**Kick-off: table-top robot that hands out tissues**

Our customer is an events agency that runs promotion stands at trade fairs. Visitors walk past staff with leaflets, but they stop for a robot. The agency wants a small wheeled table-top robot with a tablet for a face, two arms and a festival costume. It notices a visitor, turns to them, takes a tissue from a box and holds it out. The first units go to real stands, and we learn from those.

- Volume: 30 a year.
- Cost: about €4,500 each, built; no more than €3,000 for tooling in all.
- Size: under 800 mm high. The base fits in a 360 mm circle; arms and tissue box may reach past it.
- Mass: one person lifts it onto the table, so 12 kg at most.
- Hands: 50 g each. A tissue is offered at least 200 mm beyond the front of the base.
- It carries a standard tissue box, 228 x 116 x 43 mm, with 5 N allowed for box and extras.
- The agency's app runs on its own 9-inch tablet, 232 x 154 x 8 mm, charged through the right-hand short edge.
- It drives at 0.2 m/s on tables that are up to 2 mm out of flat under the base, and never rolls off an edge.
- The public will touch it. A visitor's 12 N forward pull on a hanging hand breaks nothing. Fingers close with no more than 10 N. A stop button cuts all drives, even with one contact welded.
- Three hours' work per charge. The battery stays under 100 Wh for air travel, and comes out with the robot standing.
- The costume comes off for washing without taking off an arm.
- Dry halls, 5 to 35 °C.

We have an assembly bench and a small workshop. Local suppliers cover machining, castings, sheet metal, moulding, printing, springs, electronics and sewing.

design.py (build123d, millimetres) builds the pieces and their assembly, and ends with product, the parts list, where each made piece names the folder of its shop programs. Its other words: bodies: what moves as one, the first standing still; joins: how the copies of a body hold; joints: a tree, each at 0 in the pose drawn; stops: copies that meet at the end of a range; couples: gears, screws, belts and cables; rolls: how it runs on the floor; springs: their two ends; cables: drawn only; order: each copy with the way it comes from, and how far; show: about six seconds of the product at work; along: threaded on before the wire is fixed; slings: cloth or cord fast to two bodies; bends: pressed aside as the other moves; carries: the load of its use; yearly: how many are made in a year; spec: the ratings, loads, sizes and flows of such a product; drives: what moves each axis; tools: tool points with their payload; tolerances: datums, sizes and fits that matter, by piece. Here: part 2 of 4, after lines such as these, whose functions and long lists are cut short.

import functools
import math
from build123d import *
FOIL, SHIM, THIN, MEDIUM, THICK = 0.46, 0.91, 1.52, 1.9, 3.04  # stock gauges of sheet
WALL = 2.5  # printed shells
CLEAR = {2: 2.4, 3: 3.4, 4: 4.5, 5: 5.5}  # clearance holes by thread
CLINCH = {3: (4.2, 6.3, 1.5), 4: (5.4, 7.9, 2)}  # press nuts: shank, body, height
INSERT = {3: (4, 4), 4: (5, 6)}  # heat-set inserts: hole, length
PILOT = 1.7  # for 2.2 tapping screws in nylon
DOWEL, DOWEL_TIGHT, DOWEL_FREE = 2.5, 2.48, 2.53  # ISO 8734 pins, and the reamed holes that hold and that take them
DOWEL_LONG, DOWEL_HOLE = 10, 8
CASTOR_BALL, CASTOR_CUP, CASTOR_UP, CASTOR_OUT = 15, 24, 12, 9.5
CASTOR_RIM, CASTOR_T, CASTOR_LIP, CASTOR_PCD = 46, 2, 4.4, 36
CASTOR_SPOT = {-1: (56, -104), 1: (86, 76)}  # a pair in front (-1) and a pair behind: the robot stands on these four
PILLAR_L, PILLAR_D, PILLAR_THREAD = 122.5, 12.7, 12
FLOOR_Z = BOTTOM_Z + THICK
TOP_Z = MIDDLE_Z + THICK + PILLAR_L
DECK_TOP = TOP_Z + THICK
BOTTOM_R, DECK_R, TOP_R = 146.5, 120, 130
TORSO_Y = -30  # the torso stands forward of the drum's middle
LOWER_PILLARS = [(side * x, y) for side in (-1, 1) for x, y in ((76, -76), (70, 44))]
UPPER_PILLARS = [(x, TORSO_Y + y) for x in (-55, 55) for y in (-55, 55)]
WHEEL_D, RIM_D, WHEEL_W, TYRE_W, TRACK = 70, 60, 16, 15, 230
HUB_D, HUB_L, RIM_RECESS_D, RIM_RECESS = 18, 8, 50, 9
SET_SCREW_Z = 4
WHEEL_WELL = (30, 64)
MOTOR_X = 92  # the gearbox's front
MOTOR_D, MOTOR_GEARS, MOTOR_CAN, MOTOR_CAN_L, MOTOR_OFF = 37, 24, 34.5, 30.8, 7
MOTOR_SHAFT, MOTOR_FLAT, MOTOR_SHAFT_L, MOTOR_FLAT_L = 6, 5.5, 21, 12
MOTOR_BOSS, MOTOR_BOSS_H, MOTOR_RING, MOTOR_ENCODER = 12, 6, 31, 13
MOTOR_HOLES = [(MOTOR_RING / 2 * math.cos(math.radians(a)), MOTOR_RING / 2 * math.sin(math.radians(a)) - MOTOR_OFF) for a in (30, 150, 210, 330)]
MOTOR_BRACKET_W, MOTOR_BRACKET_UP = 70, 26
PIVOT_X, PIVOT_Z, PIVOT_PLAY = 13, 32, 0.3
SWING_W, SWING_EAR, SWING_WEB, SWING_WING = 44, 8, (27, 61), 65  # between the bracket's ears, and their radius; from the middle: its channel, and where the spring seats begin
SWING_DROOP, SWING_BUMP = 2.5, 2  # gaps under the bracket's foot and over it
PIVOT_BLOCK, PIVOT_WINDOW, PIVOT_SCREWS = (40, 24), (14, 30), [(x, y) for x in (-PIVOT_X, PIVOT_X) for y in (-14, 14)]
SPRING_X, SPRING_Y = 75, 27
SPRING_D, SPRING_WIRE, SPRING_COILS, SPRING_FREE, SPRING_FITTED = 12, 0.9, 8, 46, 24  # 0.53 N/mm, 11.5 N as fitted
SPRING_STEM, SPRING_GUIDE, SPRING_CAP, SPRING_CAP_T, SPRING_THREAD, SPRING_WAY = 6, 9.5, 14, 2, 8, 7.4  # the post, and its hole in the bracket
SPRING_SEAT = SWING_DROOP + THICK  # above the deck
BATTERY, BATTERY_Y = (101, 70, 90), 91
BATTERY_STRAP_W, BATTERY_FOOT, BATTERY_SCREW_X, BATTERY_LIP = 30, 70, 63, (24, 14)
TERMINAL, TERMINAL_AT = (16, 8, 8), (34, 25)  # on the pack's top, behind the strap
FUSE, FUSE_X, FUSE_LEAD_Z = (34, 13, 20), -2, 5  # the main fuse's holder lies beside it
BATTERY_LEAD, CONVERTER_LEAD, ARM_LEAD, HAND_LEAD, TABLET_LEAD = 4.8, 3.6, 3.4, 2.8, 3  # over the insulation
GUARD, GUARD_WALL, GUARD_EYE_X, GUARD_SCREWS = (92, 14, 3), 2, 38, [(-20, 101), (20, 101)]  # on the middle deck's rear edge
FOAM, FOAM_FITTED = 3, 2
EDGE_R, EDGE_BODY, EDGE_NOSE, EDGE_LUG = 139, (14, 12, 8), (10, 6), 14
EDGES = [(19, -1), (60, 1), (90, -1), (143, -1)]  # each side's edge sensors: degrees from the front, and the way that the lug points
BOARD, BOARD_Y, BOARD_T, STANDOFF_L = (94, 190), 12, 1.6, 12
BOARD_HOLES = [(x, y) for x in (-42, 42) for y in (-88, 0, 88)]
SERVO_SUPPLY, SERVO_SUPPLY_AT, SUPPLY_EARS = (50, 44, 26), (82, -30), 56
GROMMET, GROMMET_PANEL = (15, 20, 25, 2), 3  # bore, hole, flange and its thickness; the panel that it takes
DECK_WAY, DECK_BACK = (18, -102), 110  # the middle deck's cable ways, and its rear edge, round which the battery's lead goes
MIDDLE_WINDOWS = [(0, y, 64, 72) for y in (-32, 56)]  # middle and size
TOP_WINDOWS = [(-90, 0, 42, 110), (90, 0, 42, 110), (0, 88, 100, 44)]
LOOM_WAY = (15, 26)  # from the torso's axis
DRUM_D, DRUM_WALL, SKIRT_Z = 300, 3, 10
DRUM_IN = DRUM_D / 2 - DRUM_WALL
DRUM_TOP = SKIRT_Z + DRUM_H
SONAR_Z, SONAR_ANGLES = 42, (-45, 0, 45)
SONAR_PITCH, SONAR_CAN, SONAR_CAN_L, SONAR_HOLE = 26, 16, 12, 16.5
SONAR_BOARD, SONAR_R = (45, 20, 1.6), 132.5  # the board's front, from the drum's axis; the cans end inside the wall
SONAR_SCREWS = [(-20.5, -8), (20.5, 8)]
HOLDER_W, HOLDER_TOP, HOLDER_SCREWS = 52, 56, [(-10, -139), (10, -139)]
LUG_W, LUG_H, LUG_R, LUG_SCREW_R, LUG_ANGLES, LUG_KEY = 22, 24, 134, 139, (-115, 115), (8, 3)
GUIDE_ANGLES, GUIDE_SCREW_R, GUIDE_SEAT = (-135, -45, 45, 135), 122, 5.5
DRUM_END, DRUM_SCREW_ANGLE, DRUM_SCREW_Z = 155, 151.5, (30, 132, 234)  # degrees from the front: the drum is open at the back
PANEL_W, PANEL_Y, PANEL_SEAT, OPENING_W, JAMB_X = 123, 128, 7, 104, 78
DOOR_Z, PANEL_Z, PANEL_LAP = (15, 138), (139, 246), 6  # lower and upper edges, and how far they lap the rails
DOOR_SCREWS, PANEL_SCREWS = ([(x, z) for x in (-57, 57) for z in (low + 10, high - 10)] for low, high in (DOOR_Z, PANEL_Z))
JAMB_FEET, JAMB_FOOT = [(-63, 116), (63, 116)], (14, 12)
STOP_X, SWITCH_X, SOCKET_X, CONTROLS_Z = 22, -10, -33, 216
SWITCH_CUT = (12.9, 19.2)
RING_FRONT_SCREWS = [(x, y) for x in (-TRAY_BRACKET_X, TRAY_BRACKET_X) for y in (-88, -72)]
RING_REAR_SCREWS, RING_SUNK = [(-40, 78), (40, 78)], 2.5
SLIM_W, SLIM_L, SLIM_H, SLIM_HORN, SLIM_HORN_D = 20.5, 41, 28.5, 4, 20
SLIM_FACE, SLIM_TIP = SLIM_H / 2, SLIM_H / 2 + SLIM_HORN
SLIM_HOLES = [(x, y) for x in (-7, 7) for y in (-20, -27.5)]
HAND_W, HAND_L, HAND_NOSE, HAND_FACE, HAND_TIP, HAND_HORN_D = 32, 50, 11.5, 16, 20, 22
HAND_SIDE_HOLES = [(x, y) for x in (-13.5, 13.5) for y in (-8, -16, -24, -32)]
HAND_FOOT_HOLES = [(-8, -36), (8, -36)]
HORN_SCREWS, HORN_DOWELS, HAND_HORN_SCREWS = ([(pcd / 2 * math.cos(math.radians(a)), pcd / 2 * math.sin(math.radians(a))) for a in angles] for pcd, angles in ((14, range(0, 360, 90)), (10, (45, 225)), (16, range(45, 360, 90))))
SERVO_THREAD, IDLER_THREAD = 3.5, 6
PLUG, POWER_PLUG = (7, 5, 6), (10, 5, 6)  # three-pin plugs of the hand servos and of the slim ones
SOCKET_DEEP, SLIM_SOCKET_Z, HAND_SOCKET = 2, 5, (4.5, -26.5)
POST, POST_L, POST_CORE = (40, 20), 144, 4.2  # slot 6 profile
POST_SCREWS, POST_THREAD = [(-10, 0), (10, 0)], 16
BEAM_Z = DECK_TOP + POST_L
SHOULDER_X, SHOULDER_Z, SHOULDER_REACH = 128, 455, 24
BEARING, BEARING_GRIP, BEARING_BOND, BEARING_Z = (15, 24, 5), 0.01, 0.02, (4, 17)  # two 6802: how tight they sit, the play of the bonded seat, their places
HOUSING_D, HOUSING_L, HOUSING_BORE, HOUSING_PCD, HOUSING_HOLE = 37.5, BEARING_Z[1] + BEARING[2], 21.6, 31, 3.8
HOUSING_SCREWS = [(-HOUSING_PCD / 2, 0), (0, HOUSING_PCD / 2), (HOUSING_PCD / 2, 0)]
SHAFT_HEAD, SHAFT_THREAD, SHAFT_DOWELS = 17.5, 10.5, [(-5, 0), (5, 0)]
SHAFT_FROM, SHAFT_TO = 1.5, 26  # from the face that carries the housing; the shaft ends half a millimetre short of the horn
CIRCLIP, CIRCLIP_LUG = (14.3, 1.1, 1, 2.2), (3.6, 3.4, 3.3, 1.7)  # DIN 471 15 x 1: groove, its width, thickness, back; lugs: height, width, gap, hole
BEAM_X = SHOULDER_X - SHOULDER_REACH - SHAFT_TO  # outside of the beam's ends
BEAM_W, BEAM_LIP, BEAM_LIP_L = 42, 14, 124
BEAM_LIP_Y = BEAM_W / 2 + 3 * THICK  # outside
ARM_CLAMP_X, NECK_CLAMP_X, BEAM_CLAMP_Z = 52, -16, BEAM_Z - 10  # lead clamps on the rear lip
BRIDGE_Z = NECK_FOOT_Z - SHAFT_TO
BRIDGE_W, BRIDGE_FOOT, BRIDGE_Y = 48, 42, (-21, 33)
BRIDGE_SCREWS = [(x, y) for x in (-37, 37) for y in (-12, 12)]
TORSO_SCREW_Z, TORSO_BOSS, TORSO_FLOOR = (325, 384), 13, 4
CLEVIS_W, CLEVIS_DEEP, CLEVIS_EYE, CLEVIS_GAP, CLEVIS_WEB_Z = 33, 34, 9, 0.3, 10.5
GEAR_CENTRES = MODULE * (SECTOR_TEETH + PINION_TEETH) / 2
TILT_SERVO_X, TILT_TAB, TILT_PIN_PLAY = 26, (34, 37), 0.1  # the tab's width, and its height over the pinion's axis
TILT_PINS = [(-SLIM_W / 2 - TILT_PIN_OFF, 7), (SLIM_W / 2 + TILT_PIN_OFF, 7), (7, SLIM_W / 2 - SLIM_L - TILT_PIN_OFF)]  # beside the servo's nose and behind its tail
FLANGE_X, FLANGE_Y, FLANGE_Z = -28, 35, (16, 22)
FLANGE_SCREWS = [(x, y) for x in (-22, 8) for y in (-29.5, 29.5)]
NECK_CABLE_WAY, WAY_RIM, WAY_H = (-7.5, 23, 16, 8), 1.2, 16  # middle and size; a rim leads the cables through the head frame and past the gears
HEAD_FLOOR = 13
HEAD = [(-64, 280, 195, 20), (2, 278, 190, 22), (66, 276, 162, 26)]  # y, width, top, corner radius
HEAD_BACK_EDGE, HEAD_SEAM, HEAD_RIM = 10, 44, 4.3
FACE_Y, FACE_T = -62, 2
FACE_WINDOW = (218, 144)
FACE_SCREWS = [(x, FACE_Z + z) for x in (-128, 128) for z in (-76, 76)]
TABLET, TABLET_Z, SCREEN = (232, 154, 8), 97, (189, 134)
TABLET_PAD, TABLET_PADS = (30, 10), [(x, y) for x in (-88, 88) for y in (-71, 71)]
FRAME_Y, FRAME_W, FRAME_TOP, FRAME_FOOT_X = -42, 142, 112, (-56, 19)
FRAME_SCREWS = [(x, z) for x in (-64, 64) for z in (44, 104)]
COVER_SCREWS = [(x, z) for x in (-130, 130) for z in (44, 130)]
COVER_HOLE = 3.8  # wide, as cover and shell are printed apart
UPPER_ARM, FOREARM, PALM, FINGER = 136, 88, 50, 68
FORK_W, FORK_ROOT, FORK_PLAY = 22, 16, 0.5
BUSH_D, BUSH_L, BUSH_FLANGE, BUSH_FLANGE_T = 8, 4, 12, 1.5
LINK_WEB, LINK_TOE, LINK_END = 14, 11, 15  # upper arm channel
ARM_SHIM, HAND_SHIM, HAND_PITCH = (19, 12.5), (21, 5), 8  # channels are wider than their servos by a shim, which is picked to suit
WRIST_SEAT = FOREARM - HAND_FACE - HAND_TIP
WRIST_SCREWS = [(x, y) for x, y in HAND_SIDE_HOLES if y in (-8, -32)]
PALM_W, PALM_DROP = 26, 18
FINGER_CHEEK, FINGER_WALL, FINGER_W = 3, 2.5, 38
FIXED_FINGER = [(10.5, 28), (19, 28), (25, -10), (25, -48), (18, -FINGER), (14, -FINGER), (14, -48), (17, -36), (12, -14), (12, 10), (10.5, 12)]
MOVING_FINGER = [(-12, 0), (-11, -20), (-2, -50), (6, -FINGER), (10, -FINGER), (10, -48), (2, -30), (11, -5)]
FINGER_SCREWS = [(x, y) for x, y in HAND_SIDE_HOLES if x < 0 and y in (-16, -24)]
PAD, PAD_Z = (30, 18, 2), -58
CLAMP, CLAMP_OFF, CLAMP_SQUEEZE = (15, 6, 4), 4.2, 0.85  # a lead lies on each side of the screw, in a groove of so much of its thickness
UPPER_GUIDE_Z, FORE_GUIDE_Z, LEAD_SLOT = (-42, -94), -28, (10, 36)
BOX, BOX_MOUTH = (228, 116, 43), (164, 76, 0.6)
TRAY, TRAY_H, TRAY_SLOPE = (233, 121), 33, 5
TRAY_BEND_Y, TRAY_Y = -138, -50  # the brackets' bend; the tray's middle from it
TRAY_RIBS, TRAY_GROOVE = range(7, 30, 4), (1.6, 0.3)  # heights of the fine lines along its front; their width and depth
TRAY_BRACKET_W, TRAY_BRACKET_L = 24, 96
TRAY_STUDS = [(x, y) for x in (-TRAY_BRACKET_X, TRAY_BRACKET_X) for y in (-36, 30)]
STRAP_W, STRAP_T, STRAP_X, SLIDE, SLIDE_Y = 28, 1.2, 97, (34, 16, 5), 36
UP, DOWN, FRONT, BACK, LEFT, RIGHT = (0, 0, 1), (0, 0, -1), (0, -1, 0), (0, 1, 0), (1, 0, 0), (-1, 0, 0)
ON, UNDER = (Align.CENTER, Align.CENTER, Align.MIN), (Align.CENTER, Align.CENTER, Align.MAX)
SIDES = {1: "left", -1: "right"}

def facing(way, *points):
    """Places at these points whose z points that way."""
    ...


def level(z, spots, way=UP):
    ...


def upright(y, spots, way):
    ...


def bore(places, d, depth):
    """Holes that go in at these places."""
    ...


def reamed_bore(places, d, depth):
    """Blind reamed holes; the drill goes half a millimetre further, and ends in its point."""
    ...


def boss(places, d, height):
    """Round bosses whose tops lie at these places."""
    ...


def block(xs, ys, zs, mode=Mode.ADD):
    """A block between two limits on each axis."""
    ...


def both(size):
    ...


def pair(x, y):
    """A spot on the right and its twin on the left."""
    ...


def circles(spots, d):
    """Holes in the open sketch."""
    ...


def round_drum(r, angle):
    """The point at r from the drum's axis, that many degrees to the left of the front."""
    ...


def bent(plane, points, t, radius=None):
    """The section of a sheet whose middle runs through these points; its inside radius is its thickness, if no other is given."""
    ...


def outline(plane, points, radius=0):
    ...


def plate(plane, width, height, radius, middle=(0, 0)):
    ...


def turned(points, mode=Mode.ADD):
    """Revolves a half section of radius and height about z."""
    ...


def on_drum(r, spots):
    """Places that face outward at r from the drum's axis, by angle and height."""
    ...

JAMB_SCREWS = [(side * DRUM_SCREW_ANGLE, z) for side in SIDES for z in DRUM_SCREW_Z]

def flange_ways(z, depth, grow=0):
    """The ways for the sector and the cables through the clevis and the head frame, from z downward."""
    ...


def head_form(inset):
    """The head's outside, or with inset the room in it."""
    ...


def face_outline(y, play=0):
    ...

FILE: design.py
def make_head_cover():
    """The back of the head, with slots for the tablet's sound and heat."""
    back = HEAD[-1][0]
    with BuildPart() as cover:
        add(head_form(0))
        add(head_form(WALL), mode=Mode.SUBTRACT)
        block(both(300), (-100, HEAD_SEAM), (0, 220), Mode.SUBTRACT)
        block(both(CLEVIS_W), (NECK_CABLE_WAY[1] + 6, HEAD_SEAM + 2), (HEAD_FLOOR + 0.2, HEAD_FLOOR + WALL - 0.2))  # closes the clevis's slot
        with BuildPart(mode=Mode.PRIVATE) as posts:
            boss(upright(HEAD_SEAM, COVER_SCREWS, FRONT), 11, back - HEAD_SEAM)
            add(head_form(1), mode=Mode.INTERSECT)
        add(posts.part)
        bore(upright(HEAD_SEAM, COVER_SCREWS, FRONT), COVER_HOLE, 3)
        bore(upright(HEAD_SEAM + 3, COVER_SCREWS, FRONT), 6.6, 30)
        with BuildSketch(Plane.XZ.offset(-back)):
            with Locations((0, 66)), GridLocations(70, 8, 3, 5):
                SlotOverall(50, 3)
        extrude(amount=WALL + 1, mode=Mode.SUBTRACT)
    return cover.part


def make_face_plate():
    with BuildPart() as face:
        extrude(face_outline(FACE_Y + FACE_T), FACE_T)
        extrude(plate(Plane.XZ.offset(-FACE_Y), *FACE_WINDOW, 1.5, (0, TABLET_Z)), -FACE_T, mode=Mode.SUBTRACT)
        bore(upright(FACE_Y, FACE_SCREWS, FRONT), CLEAR[3], FACE_T)
    return face.part


def make_tablet_pad():
    """Four foam pads press the tablet on the face plate near its screws, with about 30 N in all."""
    with BuildPart() as foam:
        extrude(plate(Plane.XY, *TABLET_PAD, 2), FOAM)
    return foam.part


def on_tilt_tab(spots):
    """Places on the servo's side of the head frame's tab, at these spots of the servo."""
    return facing(LEFT, *((TILT_SERVO_X, x, GEAR_CENTRES - y) for x, y in spots))


def make_head_frame():
    """Joins the clevis to the shell and carries the tilt servo. Three pins round the servo's case set the mesh and take the tooth force; the screws only hold it on."""
    foot, wall, tab = FLANGE_Z[1] + THICK / 2, FRAME_Y + THICK / 2, TILT_SERVO_X - THICK / 2
    with BuildPart() as frame:
        extrude(bent(Plane.YZ.offset(FRAME_FOOT_X[0]), [(FLANGE_Y, foot), (wall, foot), (wall, FRAME_TOP)], THICK), FRAME_FOOT_X[1] - FRAME_FOOT_X[0], dir=LEFT)
        low = FLANGE_Z[1] + 14
        extrude(plate(Plane.XZ.offset(-FRAME_Y), FRAME_W, FRAME_TOP - low, 6, (0, (FRAME_TOP + low) / 2)), -THICK)
        extrude(plate(Plane.XZ.offset(-FRAME_Y), 64, 44, 6, (0, 74)), -THICK, mode=Mode.SUBTRACT)
        extrude(bent(Plane.XZ, [(FRAME_FOOT_X[1] - 1, foot), (tab, foot), (tab, GEAR_CENTRES + TILT_TAB[1])], THICK), TILT_TAB[0] / 2, both=True)
        for spots, d in (([(0, 0)], SLIM_HORN_D + 1), (SLIM_HOLES, CLEAR[2]), (TILT_PINS, DOWEL_TIGHT)):
            bore(on_tilt_tab(spots), d, THICK)
        flange_ways(FLANGE_Z[1] + THICK, THICK, WAY_RIM + 0.3)
        x, y, wide, _ = NECK_CABLE_WAY
        block([x + edge for edge in both(wide + 2 * WAY_RIM + 0.6)], (y, FLANGE_Y), (FLANGE_Z[1], FLANGE_Z[1] + THICK), Mode.SUBTRACT)  # open to the back, so that the leads needn't be threaded
        bore(level(FLANGE_Z[1] + THICK, FLANGE_SCREWS), CLEAR[3], THICK)
        bore(upright(FRAME_Y, FRAME_SCREWS, FRONT), CLEAR[3], THICK)
    return frame.part


# ================================================================ arms: a link hangs along -z from its axis, which lies along y
def fork(reach, root, t):
    """A U round a slim servo: the front cheek on the horn, the back one on the idler bush, the web's outside at -reach."""
    front, back, web = -SLIM_TIP - t / 2, SLIM_TIP + FORK_PLAY + t / 2, t / 2 - reach
    with BuildPart() as u:
        extrude(bent(Plane.YZ, [(front, FORK_W), (front, web), (back, web), (back, FORK_W)], t), FORK_W, both=True)
        with BuildSketch(Plane.XZ):
            Circle(FORK_W / 2)
            Polygon((-FORK_W / 2, 0), (-root / 2, 12 - reach), (-root / 2, -reach), (root / 2, -reach), (root / 2, 12 - reach), (FORK_W / 2, 0), align=None)
        extrude(amount=30, both=True, mode=Mode.INTERSECT)
        bore(upright(-SLIM_TIP, HORN_SCREWS, BACK), CLEAR[2], t)
        bore(upright(SLIM_TIP + FORK_PLAY, [(0, 0)], FRONT), BUSH_D + 0.25, t)
    return u.part


FORK_DOWELS = [(y, x) for x, y in SHAFT_DOWELS]


def make_shoulder_fork():
    """Dowels carry the pitch torque into its web and the roll torque into its cheek. The cheek's stand 4 proud, so that a pin vice draws them and the arm comes off."""
    with BuildPart() as shoulder:
        add(fork(SHOULDER_REACH, FORK_W, THICK))
        bore(level(-SHOULDER_REACH, FORK_DOWELS, DOWN), DOWEL_FREE, THICK)
        bore(level(-SHOULDER_REACH, [(0, 0)], DOWN), CLEAR[4], THICK)
        bore(upright(-SLIM_TIP, HORN_DOWELS, BACK), DOWEL_TIGHT, THICK)
    return shoulder.part


def make_upper_arm():
    """A channel that holds the roll and the elbow servo; its web faces outward."""
    y, web = SLIM_FACE + (FOIL + MEDIUM) / 2, LINK_WEB + MEDIUM / 2
    holes = [(x, z) for x, along in SLIM_HOLES for z in (along, -UPPER_ARM - along)]
    with BuildPart() as link:
        extrude(bent(Plane.XY.offset(-LINK_END), [(-LINK_TOE, -y), (web, -y), (web, y), (-LINK_TOE, y)], MEDIUM), UPPER_ARM - 2 * LINK_END, dir=DOWN)
        fillet(link.edges().filter_by(Axis.Y).group_by(Axis.X)[0], 3)
        bore(upright(-20, holes, FRONT), CLEAR[2], 40)
        extrude(plate(Plane.XZ, *LEAD_SLOT, 4, (0, -UPPER_ARM / 2)), 20, both=True, mode=Mode.SUBTRACT)
        bore(upright(20, [(0, z) for z in UPPER_GUIDE_Z], BACK), 2, 40)  # tapped M2 for the cable guides
    return link.part


def make_arm_shim():
    """Between a slim servo's back and the channel, placed like the servo."""
    with BuildPart() as shim:
        extrude(plate(Plane.XY, *ARM_SHIM, 2, (0, (SLIM_HOLES[0][1] + SLIM_HOLES[1][1]) / 2)), FOIL)
        bore(level(FOIL, SLIM_HOLES), CLEAR[2], FOIL)
    return shim.part


def make_hand_shim():
    """Between the gripper servo's back and the palm or the fixed finger."""
    with BuildPart() as shim:
        with BuildSketch():
            SlotOverall(*HAND_SHIM)
            with GridLocations(HAND_PITCH, 0, 3, 1):
                Circle(CLEAR[2] / 2, mode=Mode.SUBTRACT)
        extrude(amount=FOIL)
    return shim.part


def make_forearm():
    """A fork on the elbow servo; two tongues of its web lie on the wrist servo's back."""
    edge, slot = HAND_W / 2 + 1.5, FORK_ROOT / 2 + MEDIUM
    with BuildPart() as link:
        add(fork(WRIST_SEAT, FORK_ROOT, MEDIUM))
        bore(upright(-SLIM_TIP, [(0, 0)], BACK), 6, MEDIUM)
        with BuildSketch(Plane.XY.offset(-WRIST_SEAT)):
            with Locations((0, 13)):
                RectangleRounded(2 * edge, 46, 3)
            with Locations((0, 33)):
                RectangleRounded(2 * slot, 36, 0.7, mode=Mode.SUBTRACT)
        extrude(amount=MEDIUM)
        bore(level(-WRIST_SEAT, [(x, -y) for x, y in WRIST_SCREWS], DOWN), CLEAR[2], MEDIUM)
        bore(level(-WRIST_SEAT, [(0, 0)], DOWN), 10.3, MEDIUM)  # pilots on the servo's boss
        bore(upright(SLIM_TIP + FORK_PLAY, [(0, FORE_GUIDE_Z)], FRONT), 2, MEDIUM)  # tapped M2 for a cable guide
    return link.part


def make_palm():
    """From the wrist's horn at z = 0 to the gripper servo's foot."""
    front, back = -HAND_FACE - THIN / 2, HAND_FACE + FOIL + THIN / 2
    with BuildPart() as palm:
        extrude(bent(Plane.YZ, [(front, -PALM_DROP), (front, -THIN / 2), (back, -THIN / 2), (back, -PALM_DROP)], THIN), PALM_W / 2, both=True)
        fillet(palm.edges().filter_by(Axis.Y).group_by(Axis.Z)[0], 3)
        bore(level(0, HAND_HORN_SCREWS), CLEAR[2], THIN)
        bore(level(0, [(0, 0)]), 6, THIN)
        bore(upright(-20, [(x, -PALM - along) for x, along in HAND_FOOT_HOLES], FRONT), CLEAR[2], 40)
    return palm.part


def make_fixed_finger():
    """A channel on the gripper servo's side, about the gripper's axis."""
    with BuildPart() as finger:
        extrude(outline(Plane.XZ, FIXED_FINGER, 1), FINGER_W / 2, both=True)
        hollow = [(0, 30), (HAND_W / 2 + 0.3, 30), (HAND_W / 2 + 0.3, 24), (25 - FINGER_WALL, -10), (25 - FINGER_WALL, -45), (0, -45)]
        extrude(outline(Plane.XZ.offset(-FOIL / 2), hollow), HAND_FACE + FOIL / 2, both=True, mode=Mode.SUBTRACT)
        mouth, front, back = FIXED_FINGER[0][0], -HAND_FACE, HAND_FACE + FOIL
        extrude(outline(Plane.XY, [(mouth - 1, front - 1.6), (mouth + 1, front), (mouth + 1, back), (mouth - 1, back + 1.6)]), 30, mode=Mode.SUBTRACT)  # lead-in
        bore(upright(-20, [(-x, -y) for x, y in FINGER_SCREWS], FRONT), CLEAR[2], 40)
    return finger.part


def make_moving_finger():
    """A fork on the gripper servo's horn and idler, drawn shut."""
    front, back = -HAND_TIP, HAND_TIP + FORK_PLAY
    wide, narrow = HAND_TIP + FINGER_CHEEK, FINGER_W / 2
    with BuildPart() as finger:
        with BuildSketch(Plane.XZ):
            add(outline(Plane.XY, MOVING_FINGER, 1))
            Circle(12)
        extrude(amount=30, both=True)
        extrude(outline(Plane.YZ, [(-wide, 15), (-wide, -30), (-narrow, -FINGER), (narrow, -FINGER), (wide, -30), (wide, 15)]), 30, both=True, mode=Mode.INTERSECT)
        block(both(60), (front, back), (-22, 20), Mode.SUBTRACT)
        extrude(outline(Plane.XZ, [(-7.5, -21), (-0.5, -45), (20, -45), (20, -21)]), HAND_FACE + 2, both=True, mode=Mode.SUBTRACT)
        bore(upright(front, HAND_HORN_SCREWS, BACK), CLEAR[2], FINGER_CHEEK)
        bore(upright(front, [(0, 0)], BACK), 7, FINGER_CHEEK)
        bore(upright(back, [(0, 0)], FRONT), BUSH_D + 0.4, FINGER_CHEEK)
    return finger.part


def make_finger_pad():
    with BuildPart() as pad:
        extrude(plate(Plane.XY, PAD[0], PAD[1], 2), PAD[2])
    return pad.part


def make_idler_bush():
    """Stands on a servo's boss at z = 0; a fork's cheek turns on it."""
    r, top = BUSH_D / 2, BUSH_L + BUSH_FLANGE_T
    with BuildPart() as bush:
        turned([(CLEAR[3] / 2, 0), (r - 0.3, 0), (r, 0.3), (r, BUSH_L), (BUSH_FLANGE / 2, BUSH_L), (BUSH_FLANGE / 2, top), (CLEAR[3] / 2, top)])
    return bush.part


def saddle(lead):
    """A clamp for two leads of this thickness: its screw draws it onto the seat, and the leads are then squeezed in their grooves."""
    with BuildPart() as clamp:
        with BuildSketch(Plane.XZ):
            Rectangle(CLAMP[0], CLAMP[2], align=(Align.CENTER, Align.MIN))
            with Locations(*pair(CLAMP_OFF, 0)):
                SlotOverall(2 * CLAMP_SQUEEZE * lead, lead, rotation=90, mode=Mode.SUBTRACT)
        extrude(amount=CLAMP[1] / 2, both=True)
        bore(level(CLAMP[2], [(0, 0)]), CLEAR[2], CLAMP[2])
    return clamp.part


def make_lead_clamp():
    """One stands on each side of each shoulder and of the neck, so that no pull reaches a plug."""
    return saddle(ARM_LEAD)


def make_cable_guide():
    """Clamps the hand's leads on each side of the elbow."""
    return saddle(HAND_LEAD)


# ================================================================ tray, about the middle of its underside
def tray_blank():
    (long, deep), mid = TRAY, THIN / 2
    with BuildPart() as tray:
        for plane, span, width in ((Plane.YZ, deep, long - 4 * THIN - 1), (Plane.XZ, long, deep - 4 * THIN - 1)):
            edge = span / 2 - mid
            extrude(bent(plane, [(-edge, TRAY_H), (-edge, mid), (edge, mid), (edge, TRAY_H)], THIN), width / 2, both=True)
        for y in both(deep - THIN):  # front and back wall run on past the corners
            extrude(plate(Plane.XZ.offset(y - mid), long, TRAY_H - 2.5 * THIN, 2, (0, (TRAY_H + 2.5 * THIN) / 2)), THIN)
        bore(level(THIN, TRAY_STUDS), 3, THIN)
    return tray.part


def make_tray():
    wide, deep = TRAY_GROOVE
    with BuildPart() as tray:
        add(tray_blank())
        with BuildSketch(Plane.XZ.offset(TRAY[1] / 2)):
            with Locations(*((0, z) for z in TRAY_RIBS)):
                Rectangle(TRAY[0] - 2 * THIN, wide)
        extrude(amount=-deep, mode=Mode.SUBTRACT)
    return tray.part


def make_tray_bracket():
    """Lies on the waist ring; the origin is on top, where it bends down."""
    slope, rear = math.radians(TRAY_SLOPE), TORSO_Y + RING_FRONT_SCREWS[1][1] + 7 - TRAY_BEND_Y
    knee = Vector(THICK / 2 * math.tan(slope / 2), -THICK / 2)
    with BuildPart() as bracket:
        extrude(bent(Plane.YZ, [(rear, knee.Y), knee, knee - TRAY_BRACKET_L * Vector(math.cos(slope), math.sin(slope))], THICK), TRAY_BRACKET_W / 2, both=True)
        bore(level(0, [(0, TORSO_Y + y - TRAY_BEND_Y) for _, y in RING_FRONT_SCREWS[:2]]), CLEAR[4], THICK)
        bore([Rot(TRAY_SLOPE, 0, 0) * Pos(0, TRAY_Y + y, 0.1) for _, y in TRAY_STUDS[:2]], CLEAR[3], 2 * THICK)
    return bracket.part


def make_strap():
    """Goes round tray and box; its ends meet in the slide."""
    y, low, high = (TRAY[1] + STRAP_T) / 2, -STRAP_T / 2, THIN + BOX[2] + STRAP_T / 2
    with BuildPart() as strap:
        extrude(bent(Plane.YZ, [(SLIDE_Y - 2, high), (-y, high), (-y, low), (y, low), (y, high), (SLIDE_Y + 2, high)], STRAP_T, 2 * THIN), STRAP_W / 2, both=True)
    return strap.part


# ================================================================ chassis
def castor_frame(side, end):
    """Under its shims, with one screw toward the middle of the deck."""
    x, y = side * CASTOR_SPOT[end][0], CASTOR_SPOT[end][1]
    return Pos(x, y, CASTOR_OUT) * Rot(0, 0, math.degrees(math.atan2(-y, -x)))


def castor_spots(side, end):
    return [tuple((castor_frame(side, end) * place).position)[:2] for place in PolarLocations(CASTOR_PCD / 2, 3).local_locations]


def spring_spots(side):
    return [(side * SPRING_X, y) for y in both(2 * SPRING_Y)]


def edge_frame(side, angle, way):
    """An edge sensor's nose on the bottom deck; its lug lies along the rim."""
    return Pos(*round_drum(EDGE_R, side * angle), FLOOR_Z) * Rot(0, 0, side * angle + 90 - side * way * 90)


CASTORS = {(side, end): f"{where} {name} castor" for end, where in ((-1, "front"), (1, "rear")) for side, name in SIDES.items()}
CASTOR_SPOTS = [spot for castor in CASTORS for spot in castor_spots(*castor)]
EDGE_AT = {side: [edge_frame(side, *edge) for edge in EDGES] for side in SIDES}
EDGE_SPOTS = [tuple((at * Pos(X=EDGE_LUG)).position)[:2] for side in SIDES for at in EDGE_AT[side]]
BATTERY_SPOTS = [(x, BATTERY_Y) for x in both(2 * BATTERY_SCREW_X)]
DRUM_SPOTS = [round_drum(LUG_SCREW_R, angle) for angle in LUG_ANGLES]
GUIDE_SPOTS = [round_drum(GUIDE_SCREW_R, angle) for angle in GUIDE_ANGLES]
HOLDER_SPOTS = [tuple(Vector(*spot).rotate(Axis.Z, angle))[:2] for angle in SONAR_ANGLES for spot in HOLDER_SCREWS]
BOARD_SPOTS = [(x, BOARD_Y + y) for x, y in BOARD_HOLES]
SUPPLY_SPOTS = [(x, y + off) for x, y in pair(*SERVO_SUPPLY_AT) for off in both(SUPPLY_EARS)]
RING_SPOTS = [(x, TORSO_Y + y) for x, y in RING_FRONT_SCREWS + RING_REAR_SCREWS]
LOOM_SPOTS = pair(LOOM_WAY[0], TORSO_Y + LOOM_WAY[1])


def make_bottom_deck():
    """Carries wheels, castors, sensors and battery, and is of steel to keep the weight low."""
    with BuildPart() as deck:
        with BuildSketch():
            Circle(BOTTOM_R)
            with GridLocations(TRACK - 6, 0, 2, 1):
                RectangleRounded(*WHEEL_WELL, 4, mode=Mode.SUBTRACT)
            circles(pair(*CASTOR_SPOT[-1]) + pair(*CASTOR_SPOT[1]), CASTOR_CUP + 1)
            circles(LOWER_PILLARS, CLEAR[4])
            circles(DRUM_SPOTS + HOLDER_SPOTS + JAMB_FEET + PIVOT_SCREWS + spring_spots(-1) + spring_spots(1), CLEAR[3])
            circles(CASTOR_SPOTS + EDGE_SPOTS, CLINCH[3][0])
            circles(BATTERY_SPOTS, CLINCH[4][0])
            with Locations(*(Pos(Z=-FLOOR_Z) * at for side in SIDES for at in EDGE_AT[side])):
                RectangleRounded(EDGE_NOSE[0] + 1.2, EDGE_NOSE[1] + 1.2, 1, mode=Mode.SUBTRACT)
            with Locations((0, -52)), GridLocations(12, 0, 7, 1):  # vents
                SlotOverall(40, 5, rotation=90, mode=Mode.SUBTRACT)
        extrude(amount=THICK)
    return deck.part


def windows(sizes):
    """Lighten a deck, and let the air through."""
    for x, y, wide, deep in sizes:
        with Locations((x, y)):
            RectangleRounded(wide, deep, 12, mode=Mode.SUBTRACT)


def make_middle_deck():
    with BuildPart() as deck:
        with BuildSketch() as flat:
            Circle(DECK_R)
            with Locations((0, DECK_BACK)):
                Rectangle(2 * DECK_R, DECK_R, align=(Align.CENTER, Align.MIN), mode=Mode.SUBTRACT)
            fillet(flat.vertices().group_by(Axis.Y)[-1], 10)
            circles(LOWER_PILLARS + UPPER_PILLARS, CLEAR[4])
            circles(BOARD_SPOTS + SUPPLY_SPOTS + GUARD_SCREWS, CLINCH[3][0])
            circles(pair(*DECK_WAY), GROMMET[1])
            windows(MIDDLE_WINDOWS)
        extrude(amount=THICK)
    return deck.part


GUARD_EYES = pair(GUARD_EYE_X, DECK_BACK + GUARD_WALL + BATTERY_LEAD / 2)


def make_lead_guard():
    """Screwed under the middle deck, whose underside is z = 0. It covers the deck's rear edge, and each of the battery's leads snaps into an eye."""
    wide, deep, t = GUARD
    high, grip = 2 * t + THICK, BATTERY_LEAD - 0.2
    with BuildPart() as guard:
        block(both(wide), (DECK_BACK - deep, DECK_BACK), (-t, 0))
        block(both(wide), (DECK_BACK, DECK_BACK + GUARD_WALL), (-t, high - t))
        boss(level(high - t, GUARD_EYES), grip + 2 * 1.5, high)
        bore(level(high - t, GUARD_EYES), grip, high)
        for x, y in GUARD_EYES:
            block((x, x - math.copysign(grip, x)), [y + edge for edge in both(grip - 1)], (-t, high - t), Mode.SUBTRACT)  # the mouth looks to the middle
        bore(level(0, GUARD_SCREWS), CLEAR[3], t)
    return guard.part


def make_top_deck():
    with BuildPart() as deck:
        with BuildSketch():
            Circle(TOP_R)
            circles(UPPER_PILLARS, CLEAR[4])
            circles(RING_SPOTS, CLINCH[4][0])
            circles([(x, TORSO_Y + y) for x, y in POST_SCREWS], CLEAR[5])
            circles(LOOM_SPOTS, GROMMET[1])
            circles(GUIDE_SPOTS, 3)  # tapped M3
            windows(TOP_WINDOWS)
        extrude(amount=THICK)
    return deck.part


def make_pillar():
    with BuildPart() as pillar:
        Cylinder(PILLAR_D / 2, PILLAR_L, align=ON)
        chamfer(pillar.edges().filter_by(GeomType.CIRCLE), 0.5)
        ends = level(0, [(0, 0)], DOWN) + level(PILLAR_L, [(0, 0)])
        bore(ends, 4, PILLAR_THREAD)
        bore(ends, 3.3, PILLAR_THREAD + 3)
    return pillar.part


SWING_FOOT = WHEEL_D / 2 - FLOOR_Z - SWING_DROOP  # the bracket's underside, below the motor's shaft


def swing_eyes():
    """On the outside of the motor bracket's ears."""
    return [place for way in (-1, 1) for place in facing((way, 0, 0), (way * (SWING_W / 2 + THICK), WHEEL_D / 2 - PIVOT_Z, PIVOT_X - MOTOR_X))]


def make_motor_bracket():
    """The wheel's swing arm, about the motor's shaft like the motor; +y points down. Its foot seats the springs, and runs inward as a channel whose ears turn on the pivot block."""
    foot, side, axis = SWING_FOOT - THICK / 2, (SWING_W + THICK) / 2, WHEEL_D / 2 - PIVOT_Z
    pivot, start, end, wing = (x - MOTOR_X for x in (PIVOT_X, *SWING_WEB, SWING_WING))
    with BuildPart() as bracket:
        extrude(bent(Plane.YZ, [(-MOTOR_BRACKET_UP, THICK / 2), (foot, THICK / 2), (foot, wing)], THICK), MOTOR_BRACKET_W / 2, both=True)
        chamfer(bracket.edges().filter_by(Axis.Z).group_by(Axis.Y)[0], 14)
        fillet(bracket.edges().filter_by(Axis.Y).group_by(Axis.Z)[0], 3)
        block(both(SWING_W - 3 * THICK), (SWING_FOOT - THICK, SWING_FOOT), (end, wing))  # between the bends' reliefs
        extrude(bent(Plane.XY.offset(start), [(-side, axis - SWING_EAR), (-side, foot), (side, foot), (side, axis - SWING_EAR)], THICK), end - start, dir=UP)
        for x in both(2 * side):
            with BuildSketch(Plane.YZ.offset(x)):
                SlotCenterPoint((axis, start), (axis, pivot), 2 * SWING_EAR)
            extrude(amount=THICK / 2, both=True)
        bore(swing_eyes(), BUSH_D + 0.2, THICK)
        bore(level(THICK, [(0, 0)]), MOTOR_BOSS + 0.3, THICK)
        bore(level(THICK, MOTOR_HOLES), CLEAR[3], THICK)
        bore(upright(SWING_FOOT, pair(SPRING_Y, SPRING_X - MOTOR_X), BACK), SPRING_WAY, THICK)
    return bracket.part


PIVOT_SEATS = {side: [place for way in (-1, 1) for place in upright(way * (SWING_W / 2 - PIVOT_PLAY), [(side * PIVOT_X, PIVOT_Z)], (0, way, 0))] for side in SIDES}


def make_pivot_block():
    """Stands in the middle of the bottom deck; both motor brackets turn on idler bushes that are screwed to its ends."""
    with BuildPart() as pivot:
        extrude(plate(Plane.XY.offset(FLOOR_Z), PIVOT_BLOCK[0], SWING_W - 2 * PIVOT_PLAY, 2), PIVOT_BLOCK[1])
        extrude(plate(Plane.XY.offset(FLOOR_Z), *PIVOT_WINDOW, 3), PIVOT_BLOCK[1], mode=Mode.SUBTRACT)
        bore(PIVOT_SEATS[1] + PIVOT_SEATS[-1] + level(FLOOR_Z, PIVOT_SCREWS, DOWN), INSERT[3][0], 7)
    return pivot.part

def make_spring_post():
    """Stands on the bottom deck, through the motor bracket. Its cap seats the spring, and the step under its guide ends the wheel's rise."""
    step, seat = SPRING_SEAT + SWING_BUMP, SPRING_SEAT + SPRING_FITTED
    stem, guide, cap = SPRING_STEM / 2, SPRING_GUIDE / 2, SPRING_CAP / 2
    with BuildPart() as post:
        turned([(0, 0), (stem - 0.3, 0), (stem, 0.3), (stem, step), (guide, step), (guide, seat), (cap, seat), (cap, seat + SPRING_CAP_T), (0, seat + SPRING_CAP_T)])
        bore(level(0, [(0, 0)], DOWN), 3, SPRING_THREAD)
        bore(level(0, [(0, 0)], DOWN), 2.5, SPRING_THREAD + 2)
    return post.part


def make_wheel_spring():
    with BuildPart() as spring:
        Cylinder(SPRING_D / 2, SPRING_FITTED, align=ON)
        Cylinder(SPRING_D / 2 - SPRING_WIRE, SPRING_FITTED, align=ON, mode=Mode.SUBTRACT)
    return spring.part


def make_wheel():
    """The hub's end lies on z = 0; the set screw comes from +y."""
    r, top, hole = RIM_D / 2, HUB_L + WHEEL_W, MOTOR_SHAFT / 2 + 0.01
    with BuildPart() as wheel:
        turned([(hole, 0), (HUB_D / 2 - 0.5, 0), (HUB_D / 2, 0.5), (HUB_D / 2, HUB_L), (r - 0.5, HUB_L), (r, HUB_L + 0.5), (r, top - 0.5), (r - 0.5, top), (RIM_RECESS_D / 2, top), (RIM_RECESS_D / 2, top - RIM_RECESS), (hole, top - RIM_RECESS)])
        bore(facing(BACK, (0, HUB_D / 2, SET_SCREW_Z)), 4, HUB_D / 2)
    return wheel.part


def make_tyre():
    with BuildPart() as tyre:
        Cylinder(WHEEL_D / 2, TYRE_W, align=ON)
        Cylinder(RIM_D / 2, TYRE_W, align=ON, mode=Mode.SUBTRACT)
    return tyre.part


def make_castor_shim():
    with BuildPart() as shim:
        with BuildSketch():
            Circle(CASTOR_RIM / 2)
            Circle(CASTOR_CUP / 2 + 0.25, mode=Mode.SUBTRACT)
            with PolarLocations(CASTOR_PCD / 2, 3):
                Circle(CLEAR[3] / 2, mode=Mode.SUBTRACT)
        extrude(amount=SHIM)
    return shim.part


def make_battery_strap():
    x, low, high = BATTERY[0] / 2 + 0.5 + THIN / 2, THIN / 2, BATTERY[2] + FOAM_FITTED + THIN / 2
    with BuildPart() as strap:
        extrude(bent(Plane.XZ, [(-BATTERY_FOOT, low), (-x, low), (-x, high), (x, high), (x, low), (BATTERY_FOOT, low)], THIN), BATTERY_STRAP_W / 2, both=True)
        y = BATTERY[1] / 2 + FOAM_FITTED + THIN / 2  # the pack slides in from the back, and lies in foam between this lip and the door
        extrude(bent(Plane.YZ, [(-y, high - BATTERY_LIP[1]), (-y, high), (0, high)], THIN), BATTERY_LIP[0] / 2, both=True)
        bore(level(THIN, [(x, 0) for x, _ in BATTERY_SPOTS]), CLEAR[4], THIN)
    return strap.part


def make_battery_foam():
    with BuildPart() as foam:
        extrude(plate(Plane.XY, BATTERY[0] - 10, BATTERY_STRAP_W, 2), FOAM)
    return foam.part


def make_controller_board():
    with BuildPart() as board:
        with BuildSketch():
            RectangleRounded(*BOARD, 3)
            circles(BOARD_HOLES, 3.2)
        extrude(amount=BOARD_T)
    return board.part


def inside_drum(top, gap=0):
    """Trims the open part to the drum's inner wall, with a lead-in for the drum at its top."""
    r = DRUM_IN - gap
    turned([(0, 0), (r, 0), (r, top - 4), (r - 2, top), (0, top)], Mode.INTERSECT)


def make_sonar_holder():
    """Stands on the bottom deck, behind a pair of the drum's holes."""
    with BuildPart() as holder:
        block(both(HOLDER_W), (-DRUM_D / 2, -SONAR_R), (FLOOR_Z, HOLDER_TOP))
        inside_drum(HOLDER_TOP, 0.8)
        bore(upright(-SONAR_R, [(x, SONAR_Z) for x in both(SONAR_PITCH)], BACK), SONAR_HOLE, 15)
        bore(upright(-SONAR_R, [(x, SONAR_Z + z) for x, z in SONAR_SCREWS], BACK), PILOT, 6)
        bore(level(FLOOR_Z, HOLDER_SCREWS, DOWN), INSERT[3][0], 8)
    return holder.part


def make_drum_lug():
    """Stands on the bottom deck; the drum rests on its key and is screwed to it."""
    with BuildPart() as lug:
        block(both(LUG_W), (-DRUM_D / 2, -LUG_R), (FLOOR_Z, FLOOR_Z + LUG_H))
        inside_drum(FLOOR_Z + LUG_H)
        block(both(LUG_KEY[0]), (0.3 - DRUM_D / 2, -LUG_R), (FLOOR_Z, FLOOR_Z + LUG_KEY[1]))
        bore(level(FLOOR_Z, [(0, -LUG_SCREW_R)], DOWN) + on_drum(DRUM_IN, [(0, DRUM_SCREW_Z[0])]), INSERT[3][0], 7)
    return lug.part


def make_drum_guide():
    """Screwed under the top deck, with a step against its rim; it keeps the drum's upper edge round and in line with the lid."""
    low, foot = DRUM_TOP - 14, TOP_Z - GUIDE_SEAT
    section = [(GUIDE_SCREW_R - 6, foot), (TOP_R, foot), (DRUM_IN - 4, low), (DRUM_IN, low), (DRUM_IN, DRUM_TOP - 1), (DRUM_IN - 9, TOP_Z + 2), (TOP_R, TOP_Z + 2), (TOP_R, TOP_Z), (GUIDE_SCREW_R - 6, TOP_Z)]
    with BuildPart() as guide:
        revolve(outline(Plane.YZ.rotated((0, 0, -3)), [(-r, z) for r, z in section]), Axis.Z, 6)
        bore(level(foot, [(0, -GUIDE_SCREW_R)], DOWN), CLEAR[3], GUIDE_SEAT)
    return guide.part


def make_panel_frame():
    """Stands on the bottom deck and closes the drum, whose ends are screwed to its jambs. Battery door and rear panel lie sunk in it."""
    front = PANEL_Y - PANEL_SEAT
    with BuildPart() as frame:
        block(both(2 * JAMB_X), (front, DRUM_D / 2), (FLOOR_Z, DRUM_TOP))
        inside_drum(DRUM_TOP)
        for x, y in JAMB_FEET:
            block([x + edge for edge in both(JAMB_FOOT[0])], (y - 5, front), (FLOOR_Z, FLOOR_Z + JAMB_FOOT[1]))
        block(both(PANEL_W + 1), (PANEL_Y, DRUM_D / 2), (0, PANEL_Z[1] + 0.5), Mode.SUBTRACT)
        for low, high in ((0, DOOR_Z[1] - PANEL_LAP), (PANEL_Z[0] + PANEL_LAP, PANEL_Z[1] - PANEL_LAP)):
            extrude(plate(Plane.XZ.offset(-PANEL_Y), OPENING_W, high - low, 4, (0, (low + high) / 2)), PANEL_SEAT, mode=Mode.SUBTRACT)
        bore(upright(PANEL_Y, DOOR_SCREWS + PANEL_SCREWS, BACK), INSERT[3][0], PANEL_SEAT)
        bore(on_drum(DRUM_IN, JAMB_SCREWS) + level(FLOOR_Z, JAMB_FEET, DOWN), INSERT[3][0], 7)
    return frame.part


def rear_sheet(edges, screws):
    """A cover of the panel frame, in the open sketch."""
    with Locations((0, sum(edges) / 2)):
        RectangleRounded(PANEL_W, edges[1] - edges[0], 3)
    circles(screws, CLEAR[3])


def make_battery_door():
    with BuildPart() as door:
        with BuildSketch():
            rear_sheet(DOOR_Z, DOOR_SCREWS)
        extrude(amount=THIN)
    return door.part


def make_rear_panel():
    """Carries the controls, on one lead with a plug. Behind it lie the fuses, the board's plugs and the controller's USB port."""
    with BuildPart() as panel:
        with BuildSketch():
            rear_sheet(PANEL_Z, PANEL_SCREWS)
            circles([(STOP_X, CONTROLS_Z)], 16.2)  # 16 mm stop button
            circles([(SOCKET_X, CONTROLS_Z)], 8.2)  # 5.5 x 2.1 socket, M8
            with Locations((SWITCH_X, CONTROLS_Z)):
                Rectangle(*SWITCH_CUT, mode=Mode.SUBTRACT)  # 21 x 15 rocker switch
        extrude(amount=THIN)
    return panel.part


# ================================================================ torso frame
def post_section():
    """A 20 x 40 profile with six T-slots of 6, two screw ports and a hollow."""
    with BuildSketch() as section:
        RectangleRounded(*POST, 1.5)
        for (x, y), angles in zip(POST_SCREWS, ((0, 90, 180), (0, -90, 180))):
            for angle in angles:
                with Locations(Pos(x, y) * Rot(0, 0, angle)):
                    Polygon((3, 10), (-3, 10), (-3, 8), (-5.5, 8), (-5.5, 6.6), (-2.9, 4), (2.9, 4), (5.5, 6.6), (5.5, 8), (3, 8), align=None, mode=Mode.SUBTRACT)
        circles(POST_SCREWS, POST_CORE)
        Polygon((-2.5, 8), (-2.5, 6), (-6, 2.5), (-6, -2.5), (-2.5, -6), (-2.5, -8), (2.5, -8), (2.5, -6), (6, -2.5), (6, 2.5), (2.5, 6), (2.5, 8), align=None, mode=Mode.SUBTRACT)
    return section.sketch


def make_post():
    with BuildPart() as post:
        extrude(post_section(), POST_L)
        bore(level(0, POST_SCREWS, DOWN) + level(POST_L, POST_SCREWS), 5, POST_THREAD)
        bore(upright(POST[1] / 2, [(0, z - DECK_TOP) for z in TORSO_SCREW_Z], BACK), CLEAR[4], POST[1])
    return post.part


def pitch_frame(side):
    """On the outside of the beam's end, z along the pitch axis, the servo's body toward -y; from the torso's axis."""
    return Plane((side * BEAM_X, 0, SHOULDER_Z), x_dir=(0, side, 0), z_dir=(side, 0, 0)).location


def pan_frame():
    return Pos(0, 0, BRIDGE_Z) * Rot(0, 0, 180)


def drive_seat(frame):
    """The holes for a slim servo behind the sheet and a bearing housing before it; the housing's are tapped M3."""
    for spots, d in (([(0, 0)], SLIM_HORN_D + 2), (SLIM_HOLES, CLEAR[2]), (HOUSING_SCREWS, 3)):
        bore([frame * Pos(x, y) for x, y in spots], d, THICK)


BEAM_WAYS = pair(BEAM_X - THICK - SLIM_FACE - SLIM_SOCKET_Z, 0)  # under the pitch servos' plugs
BEAM_CLAMP_HOLES = upright(BEAM_LIP_Y, [(x, BEAM_CLAMP_Z) for x in (ARM_CLAMP_X, -ARM_CLAMP_X, NECK_CLAMP_X)], BACK)


def make_shoulder_beam():
    x, web, top = BEAM_X - THICK / 2, BEAM_Z + THICK / 2, SHOULDER_Z + BEAM_W / 2
    lip = BEAM_LIP_Y - THICK / 2
    with BuildPart() as beam:
        extrude(bent(Plane.XZ, [(-x, top), (-x, web), (x, web), (x, top)], THICK), BEAM_W / 2, both=True)
        fillet(beam.edges().filter_by(Axis.X).group_by(Axis.Z)[-1], BEAM_W / 2 - 0.5)
        extrude(bent(Plane.YZ, [(-lip, BEAM_Z - BEAM_LIP), (-lip, web), (lip, web), (lip, BEAM_Z - BEAM_LIP)], THICK), BEAM_LIP_L / 2, both=True)
        for side in SIDES:
            drive_seat(pitch_frame(side))
        bore(level(BEAM_Z, BEAM_WAYS, DOWN), GROMMET[1], THICK)
        bore(level(BEAM_Z, POST_SCREWS, DOWN), CLEAR[5], THICK)
        bore(level(BEAM_Z, BRIDGE_SCREWS, DOWN), CLINCH[3][0], THICK)
        bore(BEAM_CLAMP_HOLES, 2, THICK)  # tapped M2
    return beam.part


def make_neck_bridge():
    x, foot, top = (BRIDGE_W - THICK) / 2, BEAM_Z + 1.5 * THICK, BRIDGE_Z - THICK / 2
    with BuildPart() as bridge:
        extrude(bent(Plane.XZ.offset(-BRIDGE_Y[0]), [(-BRIDGE_FOOT, foot), (-x, foot), (-x, top), (x, top), (x, foot), (BRIDGE_FOOT, foot)], THICK), BRIDGE_Y[1] - BRIDGE_Y[0], dir=BACK)
        drive_seat(pan_frame())
        bore(level(BEAM_Z + THICK, BRIDGE_SCREWS, DOWN), CLEAR[3], THICK)
    return bridge.part


def make_bearing_housing():
    """Two 6802 lie against its middle shoulder: the outer one pressed, the inner one bonded. They take the arm's or head's whole bending moment.
    Its screw holes are wide, so that it finds its place from the servo's horn before it is tightened."""
    r, way = HOUSING_D / 2, HOUSING_BORE / 2
    tight, free = (BEARING[1] - BEARING_GRIP) / 2, (BEARING[1] + BEARING_BOND) / 2
    low, high = BEARING_Z[0] + BEARING[2], BEARING_Z[1]
    with BuildPart() as housing:
        turned([(free + 0.3, 0), (r, 0), (r, HOUSING_L - 0.5), (r - 0.5, HOUSING_L), (tight + 0.3, HOUSING_L), (tight, HOUSING_L - 0.3), (tight, high), (way, high), (way, low), (free, low), (free, 0.3)])
        bore(level(HOUSING_L, HOUSING_SCREWS), HOUSING_HOLE, HOUSING_L)
    return housing.part


def make_joint_shaft():
    """Placed like its housing, and located in the bearings by its head and a circlip. Two dowels at its inner end slide in the horn,
    so that the servo gives torque only; two more, and one M4 screw, hold the fork or the neck plate."""
    r, head, groove = (BEARING[0] + BEARING_GRIP) / 2, SHAFT_HEAD / 2, CIRCLIP[0] / 2
    low, high = BEARING_Z[0] - CIRCLIP[1], BEARING_Z[0]
    with BuildPart() as shaft:
        turned([(0, SHAFT_FROM), (r - 0.3, SHAFT_FROM), (r, SHAFT_FROM + 0.3), (r, low), (groove, low), (groove, high), (r, high), (r, HOUSING_L), (head, HOUSING_L), (head, SHAFT_TO), (0, SHAFT_TO)])
        reamed_bore(level(SHAFT_FROM, HORN_DOWELS, DOWN) + level(SHAFT_TO, SHAFT_DOWELS), DOWEL_TIGHT, DOWEL_HOLE)
        bore(level(SHAFT_TO, [(0, 0)]), 4, SHAFT_THREAD)
        bore(level(SHAFT_TO, [(0, 0)]), 3.3, SHAFT_THREAD + 2.5)
    return shaft.part


# ================================================================ bought units
def horn(d, face, tip, spots):
    """A servo's output shaft and horn, with the centre screw sunk in it."""
    with BuildPart() as output:
        boss(level(tip, [(0, 0)]), 6, tip - face + 4)
        boss(level(tip, [(0, 0)]), d, SERVO_THREAD)
        chamfer(output.edges().group_by(Axis.Z)[-1], 0.3)
        bore(level(tip, spots), 2, SERVO_THREAD)
        bore(level(tip, [(0, 0)]), 5.4, 1.4)
    return output.part


def servo_ports(face, tip, spots):
    """What both kinds of case have: the output's bore, the idler boss and M2 holes in both faces."""
    boss(level(-tip, [(0, 0)], DOWN), 10, tip - face)
    bore(level(face, [(0, 0)]), 6.1, 4.1)
    bore(level(-tip, [(0, 0)], DOWN), 3, IDLER_THREAD)
    bore(level(face, spots) + level(-face, spots, DOWN), 2, SERVO_THREAD + 1)


def slim_socket(which):
    """The floor of a slim servo's bus socket on the horn's side (1) or the idler's (-1)."""
    return Plane((0, SLIM_W / 2 - SLIM_L + SOCKET_DEEP, which * SLIM_SOCKET_Z), x_dir=LEFT, z_dir=FRONT).location


def hand_socket(which):
    return Plane((which * HAND_SOCKET[0], HAND_SOCKET[1], -HAND_FACE - 1), x_dir=LEFT, z_dir=DOWN).location


def keyed_plug(size):
    with BuildPart() as plug:
        Box(size[0] + 0.02, *size[1:], align=ON)  # tight in its socket
        block(both(2), (size[1] / 2 - 0.8, size[1]), (0, SOCKET_DEEP + 1), Mode.SUBTRACT)  # keyway
    return plug.part


def make_bus_plug():
    return keyed_plug(PLUG)


def make_power_plug():
    return keyed_plug(POWER_PLUG)


@functools.cache
def make_slim_servo():
    """About its output, the body toward -y; two bus sockets lie in the far end."""
    with BuildPart() as case:
        extrude(plate(Plane.XY, SLIM_W, SLIM_L, 2, (0, (SLIM_W - SLIM_L) / 2)), SLIM_FACE, both=True)
        servo_ports(SLIM_FACE, SLIM_TIP, SLIM_HOLES)
        with Locations(*map(slim_socket, SIDES)):
            Box(*POWER_PLUG, align=ON, mode=Mode.SUBTRACT)
    return case.part


@functools.cache
def make_slim_horn():
    with BuildPart() as output:
        add(horn(SLIM_HORN_D, SLIM_FACE, SLIM_TIP, HORN_SCREWS))
        bore(level(SLIM_TIP, HORN_DOWELS), DOWEL_FREE, SERVO_THREAD)
    return output.part


@functools.cache
def make_hand_servo():
    """About its output, the body toward -y, with a raised label panel in front and the bus sockets behind."""
    end, x = HAND_NOSE - HAND_L, HAND_W / 2
    with BuildPart() as case:
        extrude(outline(Plane.XY, [(-x + 5, HAND_NOSE), (-x, 2), (-x, end + 4), (-x + 4, end), (x - 4, end), (x, end + 4), (x, 2), (x - 5, HAND_NOSE)], 1.5), HAND_FACE, both=True)
        for side in SIDES:  # the body is narrower between the two flanges
            block((side * (x - 3.5), side * x), (end, HAND_NOSE), both(2 * HAND_FACE - 11), Mode.SUBTRACT)
        extrude(plate(Plane.XY.offset(HAND_FACE), 20, 18.5, 1.5, (0, -22)), 2.5)
        extrude(plate(Plane.XY.offset(HAND_FACE + 2.5), 16, 7, 1, (0, -22)), -0.3, mode=Mode.SUBTRACT)
        extrude(plate(Plane.XY.offset(-HAND_FACE), 18, 9, 1, (0, HAND_SOCKET[1])), -SOCKET_DEEP - 1)
        with Locations(*map(hand_socket, SIDES)):
            Box(*PLUG, align=ON, mode=Mode.SUBTRACT)
        servo_ports(HAND_FACE, HAND_TIP, HAND_SIDE_HOLES + HAND_FOOT_HOLES)
    return case.part


@functools.cache
def make_hand_horn():
    with BuildPart() as output:
        add(horn(HAND_HORN_D, HAND_FACE, HAND_TIP, HAND_HORN_SCREWS))
        bore(level(HAND_TIP - 1.4, [(0, 0)]), 2.5, 6)
    return output.part


def make_gear_motor():
    end = -MOTOR_GEARS - MOTOR_CAN_L
    with BuildPart() as motor:
        middle = [(0, -MOTOR_OFF)]
        boss(level(0, middle), MOTOR_D, MOTOR_GEARS)
        boss(level(-MOTOR_GEARS, middle), MOTOR_CAN, MOTOR_CAN_L)
        fillet(motor.edges().filter_by(GeomType.CIRCLE).group_by(Axis.Z)[0], 2)
        bore(level(0, MOTOR_HOLES), 3, 3.5)
        Cylinder(MOTOR_BOSS / 2, MOTOR_BOSS_H, align=ON)
        Cylinder(MOTOR_SHAFT / 2 + 0.03, 2 * MOTOR_BOSS_H, mode=Mode.SUBTRACT)
        boss(level(end, middle), 14, MOTOR_ENCODER)  # encoder: magnet, board and six-pin socket
        boss(level(end - 2.5, middle), MOTOR_CAN - 2, 1.6)
        block(both(15), (-MOTOR_OFF - 14, -MOTOR_OFF - 8), (end - 9.5, end - 2.5))
    return motor.part


def make_gear_motor_shaft():
    with BuildPart() as shaft:
        boss(level(MOTOR_SHAFT_L, [(0, 0)]), MOTOR_SHAFT, MOTOR_SHAFT_L + MOTOR_BOSS_H - 0.1)
        chamfer(shaft.edges().group_by(Axis.Z)[-1], 0.5)
        block(both(MOTOR_SHAFT), (MOTOR_FLAT - MOTOR_SHAFT / 2, MOTOR_SHAFT), (MOTOR_SHAFT_L - MOTOR_FLAT_L, MOTOR_SHAFT_L), Mode.SUBTRACT)
    return shaft.part


def make_castor():
    with BuildPart() as housing:
        Cylinder(CASTOR_CUP / 2, CASTOR_UP, align=ON)
        fillet(housing.edges().group_by(Axis.Z)[-1], 3)
        Cylinder(CASTOR_RIM / 2, CASTOR_T, align=UNDER)
        Cone(8, CASTOR_CUP / 2 + 0.5, CASTOR_LIP, align=UNDER)
        with Locations((0, 0, CASTOR_BALL / 2 - CASTOR_OUT)):
            Sphere(CASTOR_BALL / 2 + 0.1, mode=Mode.SUBTRACT)
        with PolarLocations(CASTOR_PCD / 2, 3):
            Cylinder(CLEAR[3] / 2, 3 * CASTOR_T, mode=Mode.SUBTRACT)
    return housing.part


def make_castor_ball():
    with BuildPart() as ball:
        with Locations((0, 0, CASTOR_BALL / 2 - CASTOR_OUT)):
            Sphere(CASTOR_BALL / 2)
    return ball.part


def make_battery():
    with BuildPart() as pack:
        extrude(plate(Plane.XY, *BATTERY[:2], 3), BATTERY[2])
        with Locations((*TERMINAL_AT, BATTERY[2])):
            Box(*TERMINAL, align=ON)
    return pack.part


def make_battery_fuse():
    """A holder with a lead out of each end, and a cap over the blade."""
    long, wide, high = FUSE
    with BuildPart() as holder:
        extrude(plate(Plane.XY, long, wide, 3), 2 * FUSE_LEAD_Z)
        extrude(plate(Plane.XY, long - 8, wide - 2, 2), high)
        fillet(holder.edges().group_by(Axis.Z)[-1], 1.5)
    return holder.part


def make_servo_converter():
    """A finned step-down module with two ears."""
    wide, deep, high = SERVO_SUPPLY
    with BuildPart() as case:
        extrude(plate(Plane.XY, wide, deep, 2), high)
        extrude(plate(Plane.XY, 12, SUPPLY_EARS + 9, 4), 2)
        with Locations((0, 0, high)), GridLocations(6, 0, int(wide / 6) - 1, 1):
            Box(3, deep, 8, mode=Mode.SUBTRACT)
        bore(level(2, [(0, y) for y in both(SUPPLY_EARS)]), CLEAR[3], 2)
    return case.part


def make_sonar():
    """The board's front lies on z = 0; y is up."""
    with BuildPart() as sonar:
        Box(*SONAR_BOARD, align=UNDER)
        boss(level(SONAR_CAN_L, [(x, 0) for x in both(SONAR_PITCH)]), SONAR_CAN, SONAR_CAN_L)
        bore(level(SONAR_CAN_L, [(x, 0) for x in both(SONAR_PITCH)]), SONAR_CAN - 2.4, 1)
        bore(level(0, SONAR_SCREWS), CLEAR[2], SONAR_BOARD[2])
        block(both(12), (3, 9), (-SONAR_BOARD[2] - 4.8, -SONAR_BOARD[2]))  # keyed four-pin socket
    return sonar.part


def make_edge_sensor():
    """A reflective sensor whose nose looks down through the deck."""
    with BuildPart() as sensor:
        Box(*EDGE_BODY, align=ON)
        block((0, EDGE_LUG + 4), both(8), (0, 2))
        Box(*EDGE_NOSE, THICK, align=UNDER)
        bore(level(2, [(EDGE_LUG, 0)]), CLEAR[3], 2)
    return sensor.part


def make_stop_button():
    """The body alone; the panel's front lies on z = 0."""
    with BuildPart() as body:
        Cylinder(10, 5, align=ON)
        fillet(body.edges().group_by(Axis.Z)[-1], 1.2)
        Cylinder(8, 9.5, align=UNDER)
        bore(level(5, [(0, 0)]), 13.4, 5)
    return body.part


def make_stop_button_head():
    with BuildPart() as head:
        boss(level(27, [(0, 0)]), 30, 14)
        fillet(head.edges().group_by(Axis.Z)[-1], 7)
        fillet(head.edges().group_by(Axis.Z)[0], 1.5)
        boss(level(14, [(0, 0)]), 13.1, 9.8)
    return head.part


def make_stop_button_nut():
    with BuildPart() as nut:
        boss(level(-2, [(0, 0)]), 20, 4)
        with PolarLocations(10, 12):
            Cylinder(1, 6, align=UNDER, mode=Mode.SUBTRACT)
        bore(level(-2, [(0, 0)]), 16, 4)
    return nut.part


def make_stop_button_contacts():
    with BuildPart() as contacts:
        extrude(plate(Plane.XY.offset(-9.5), 20, 20, 2), -6)
        block(both(17.3), both(17.8), (-28, -15.5))
        block(both(8.8), (6.05, 7.25), (-30, -28))  # the link from one break contact to the other; each contact runs along y
        with Locations((0, 0, -28)), GridLocations(8.8, 13.3, 2, 2):
            Box(2.8, 0.5, 6, align=UNDER)
    return contacts.part
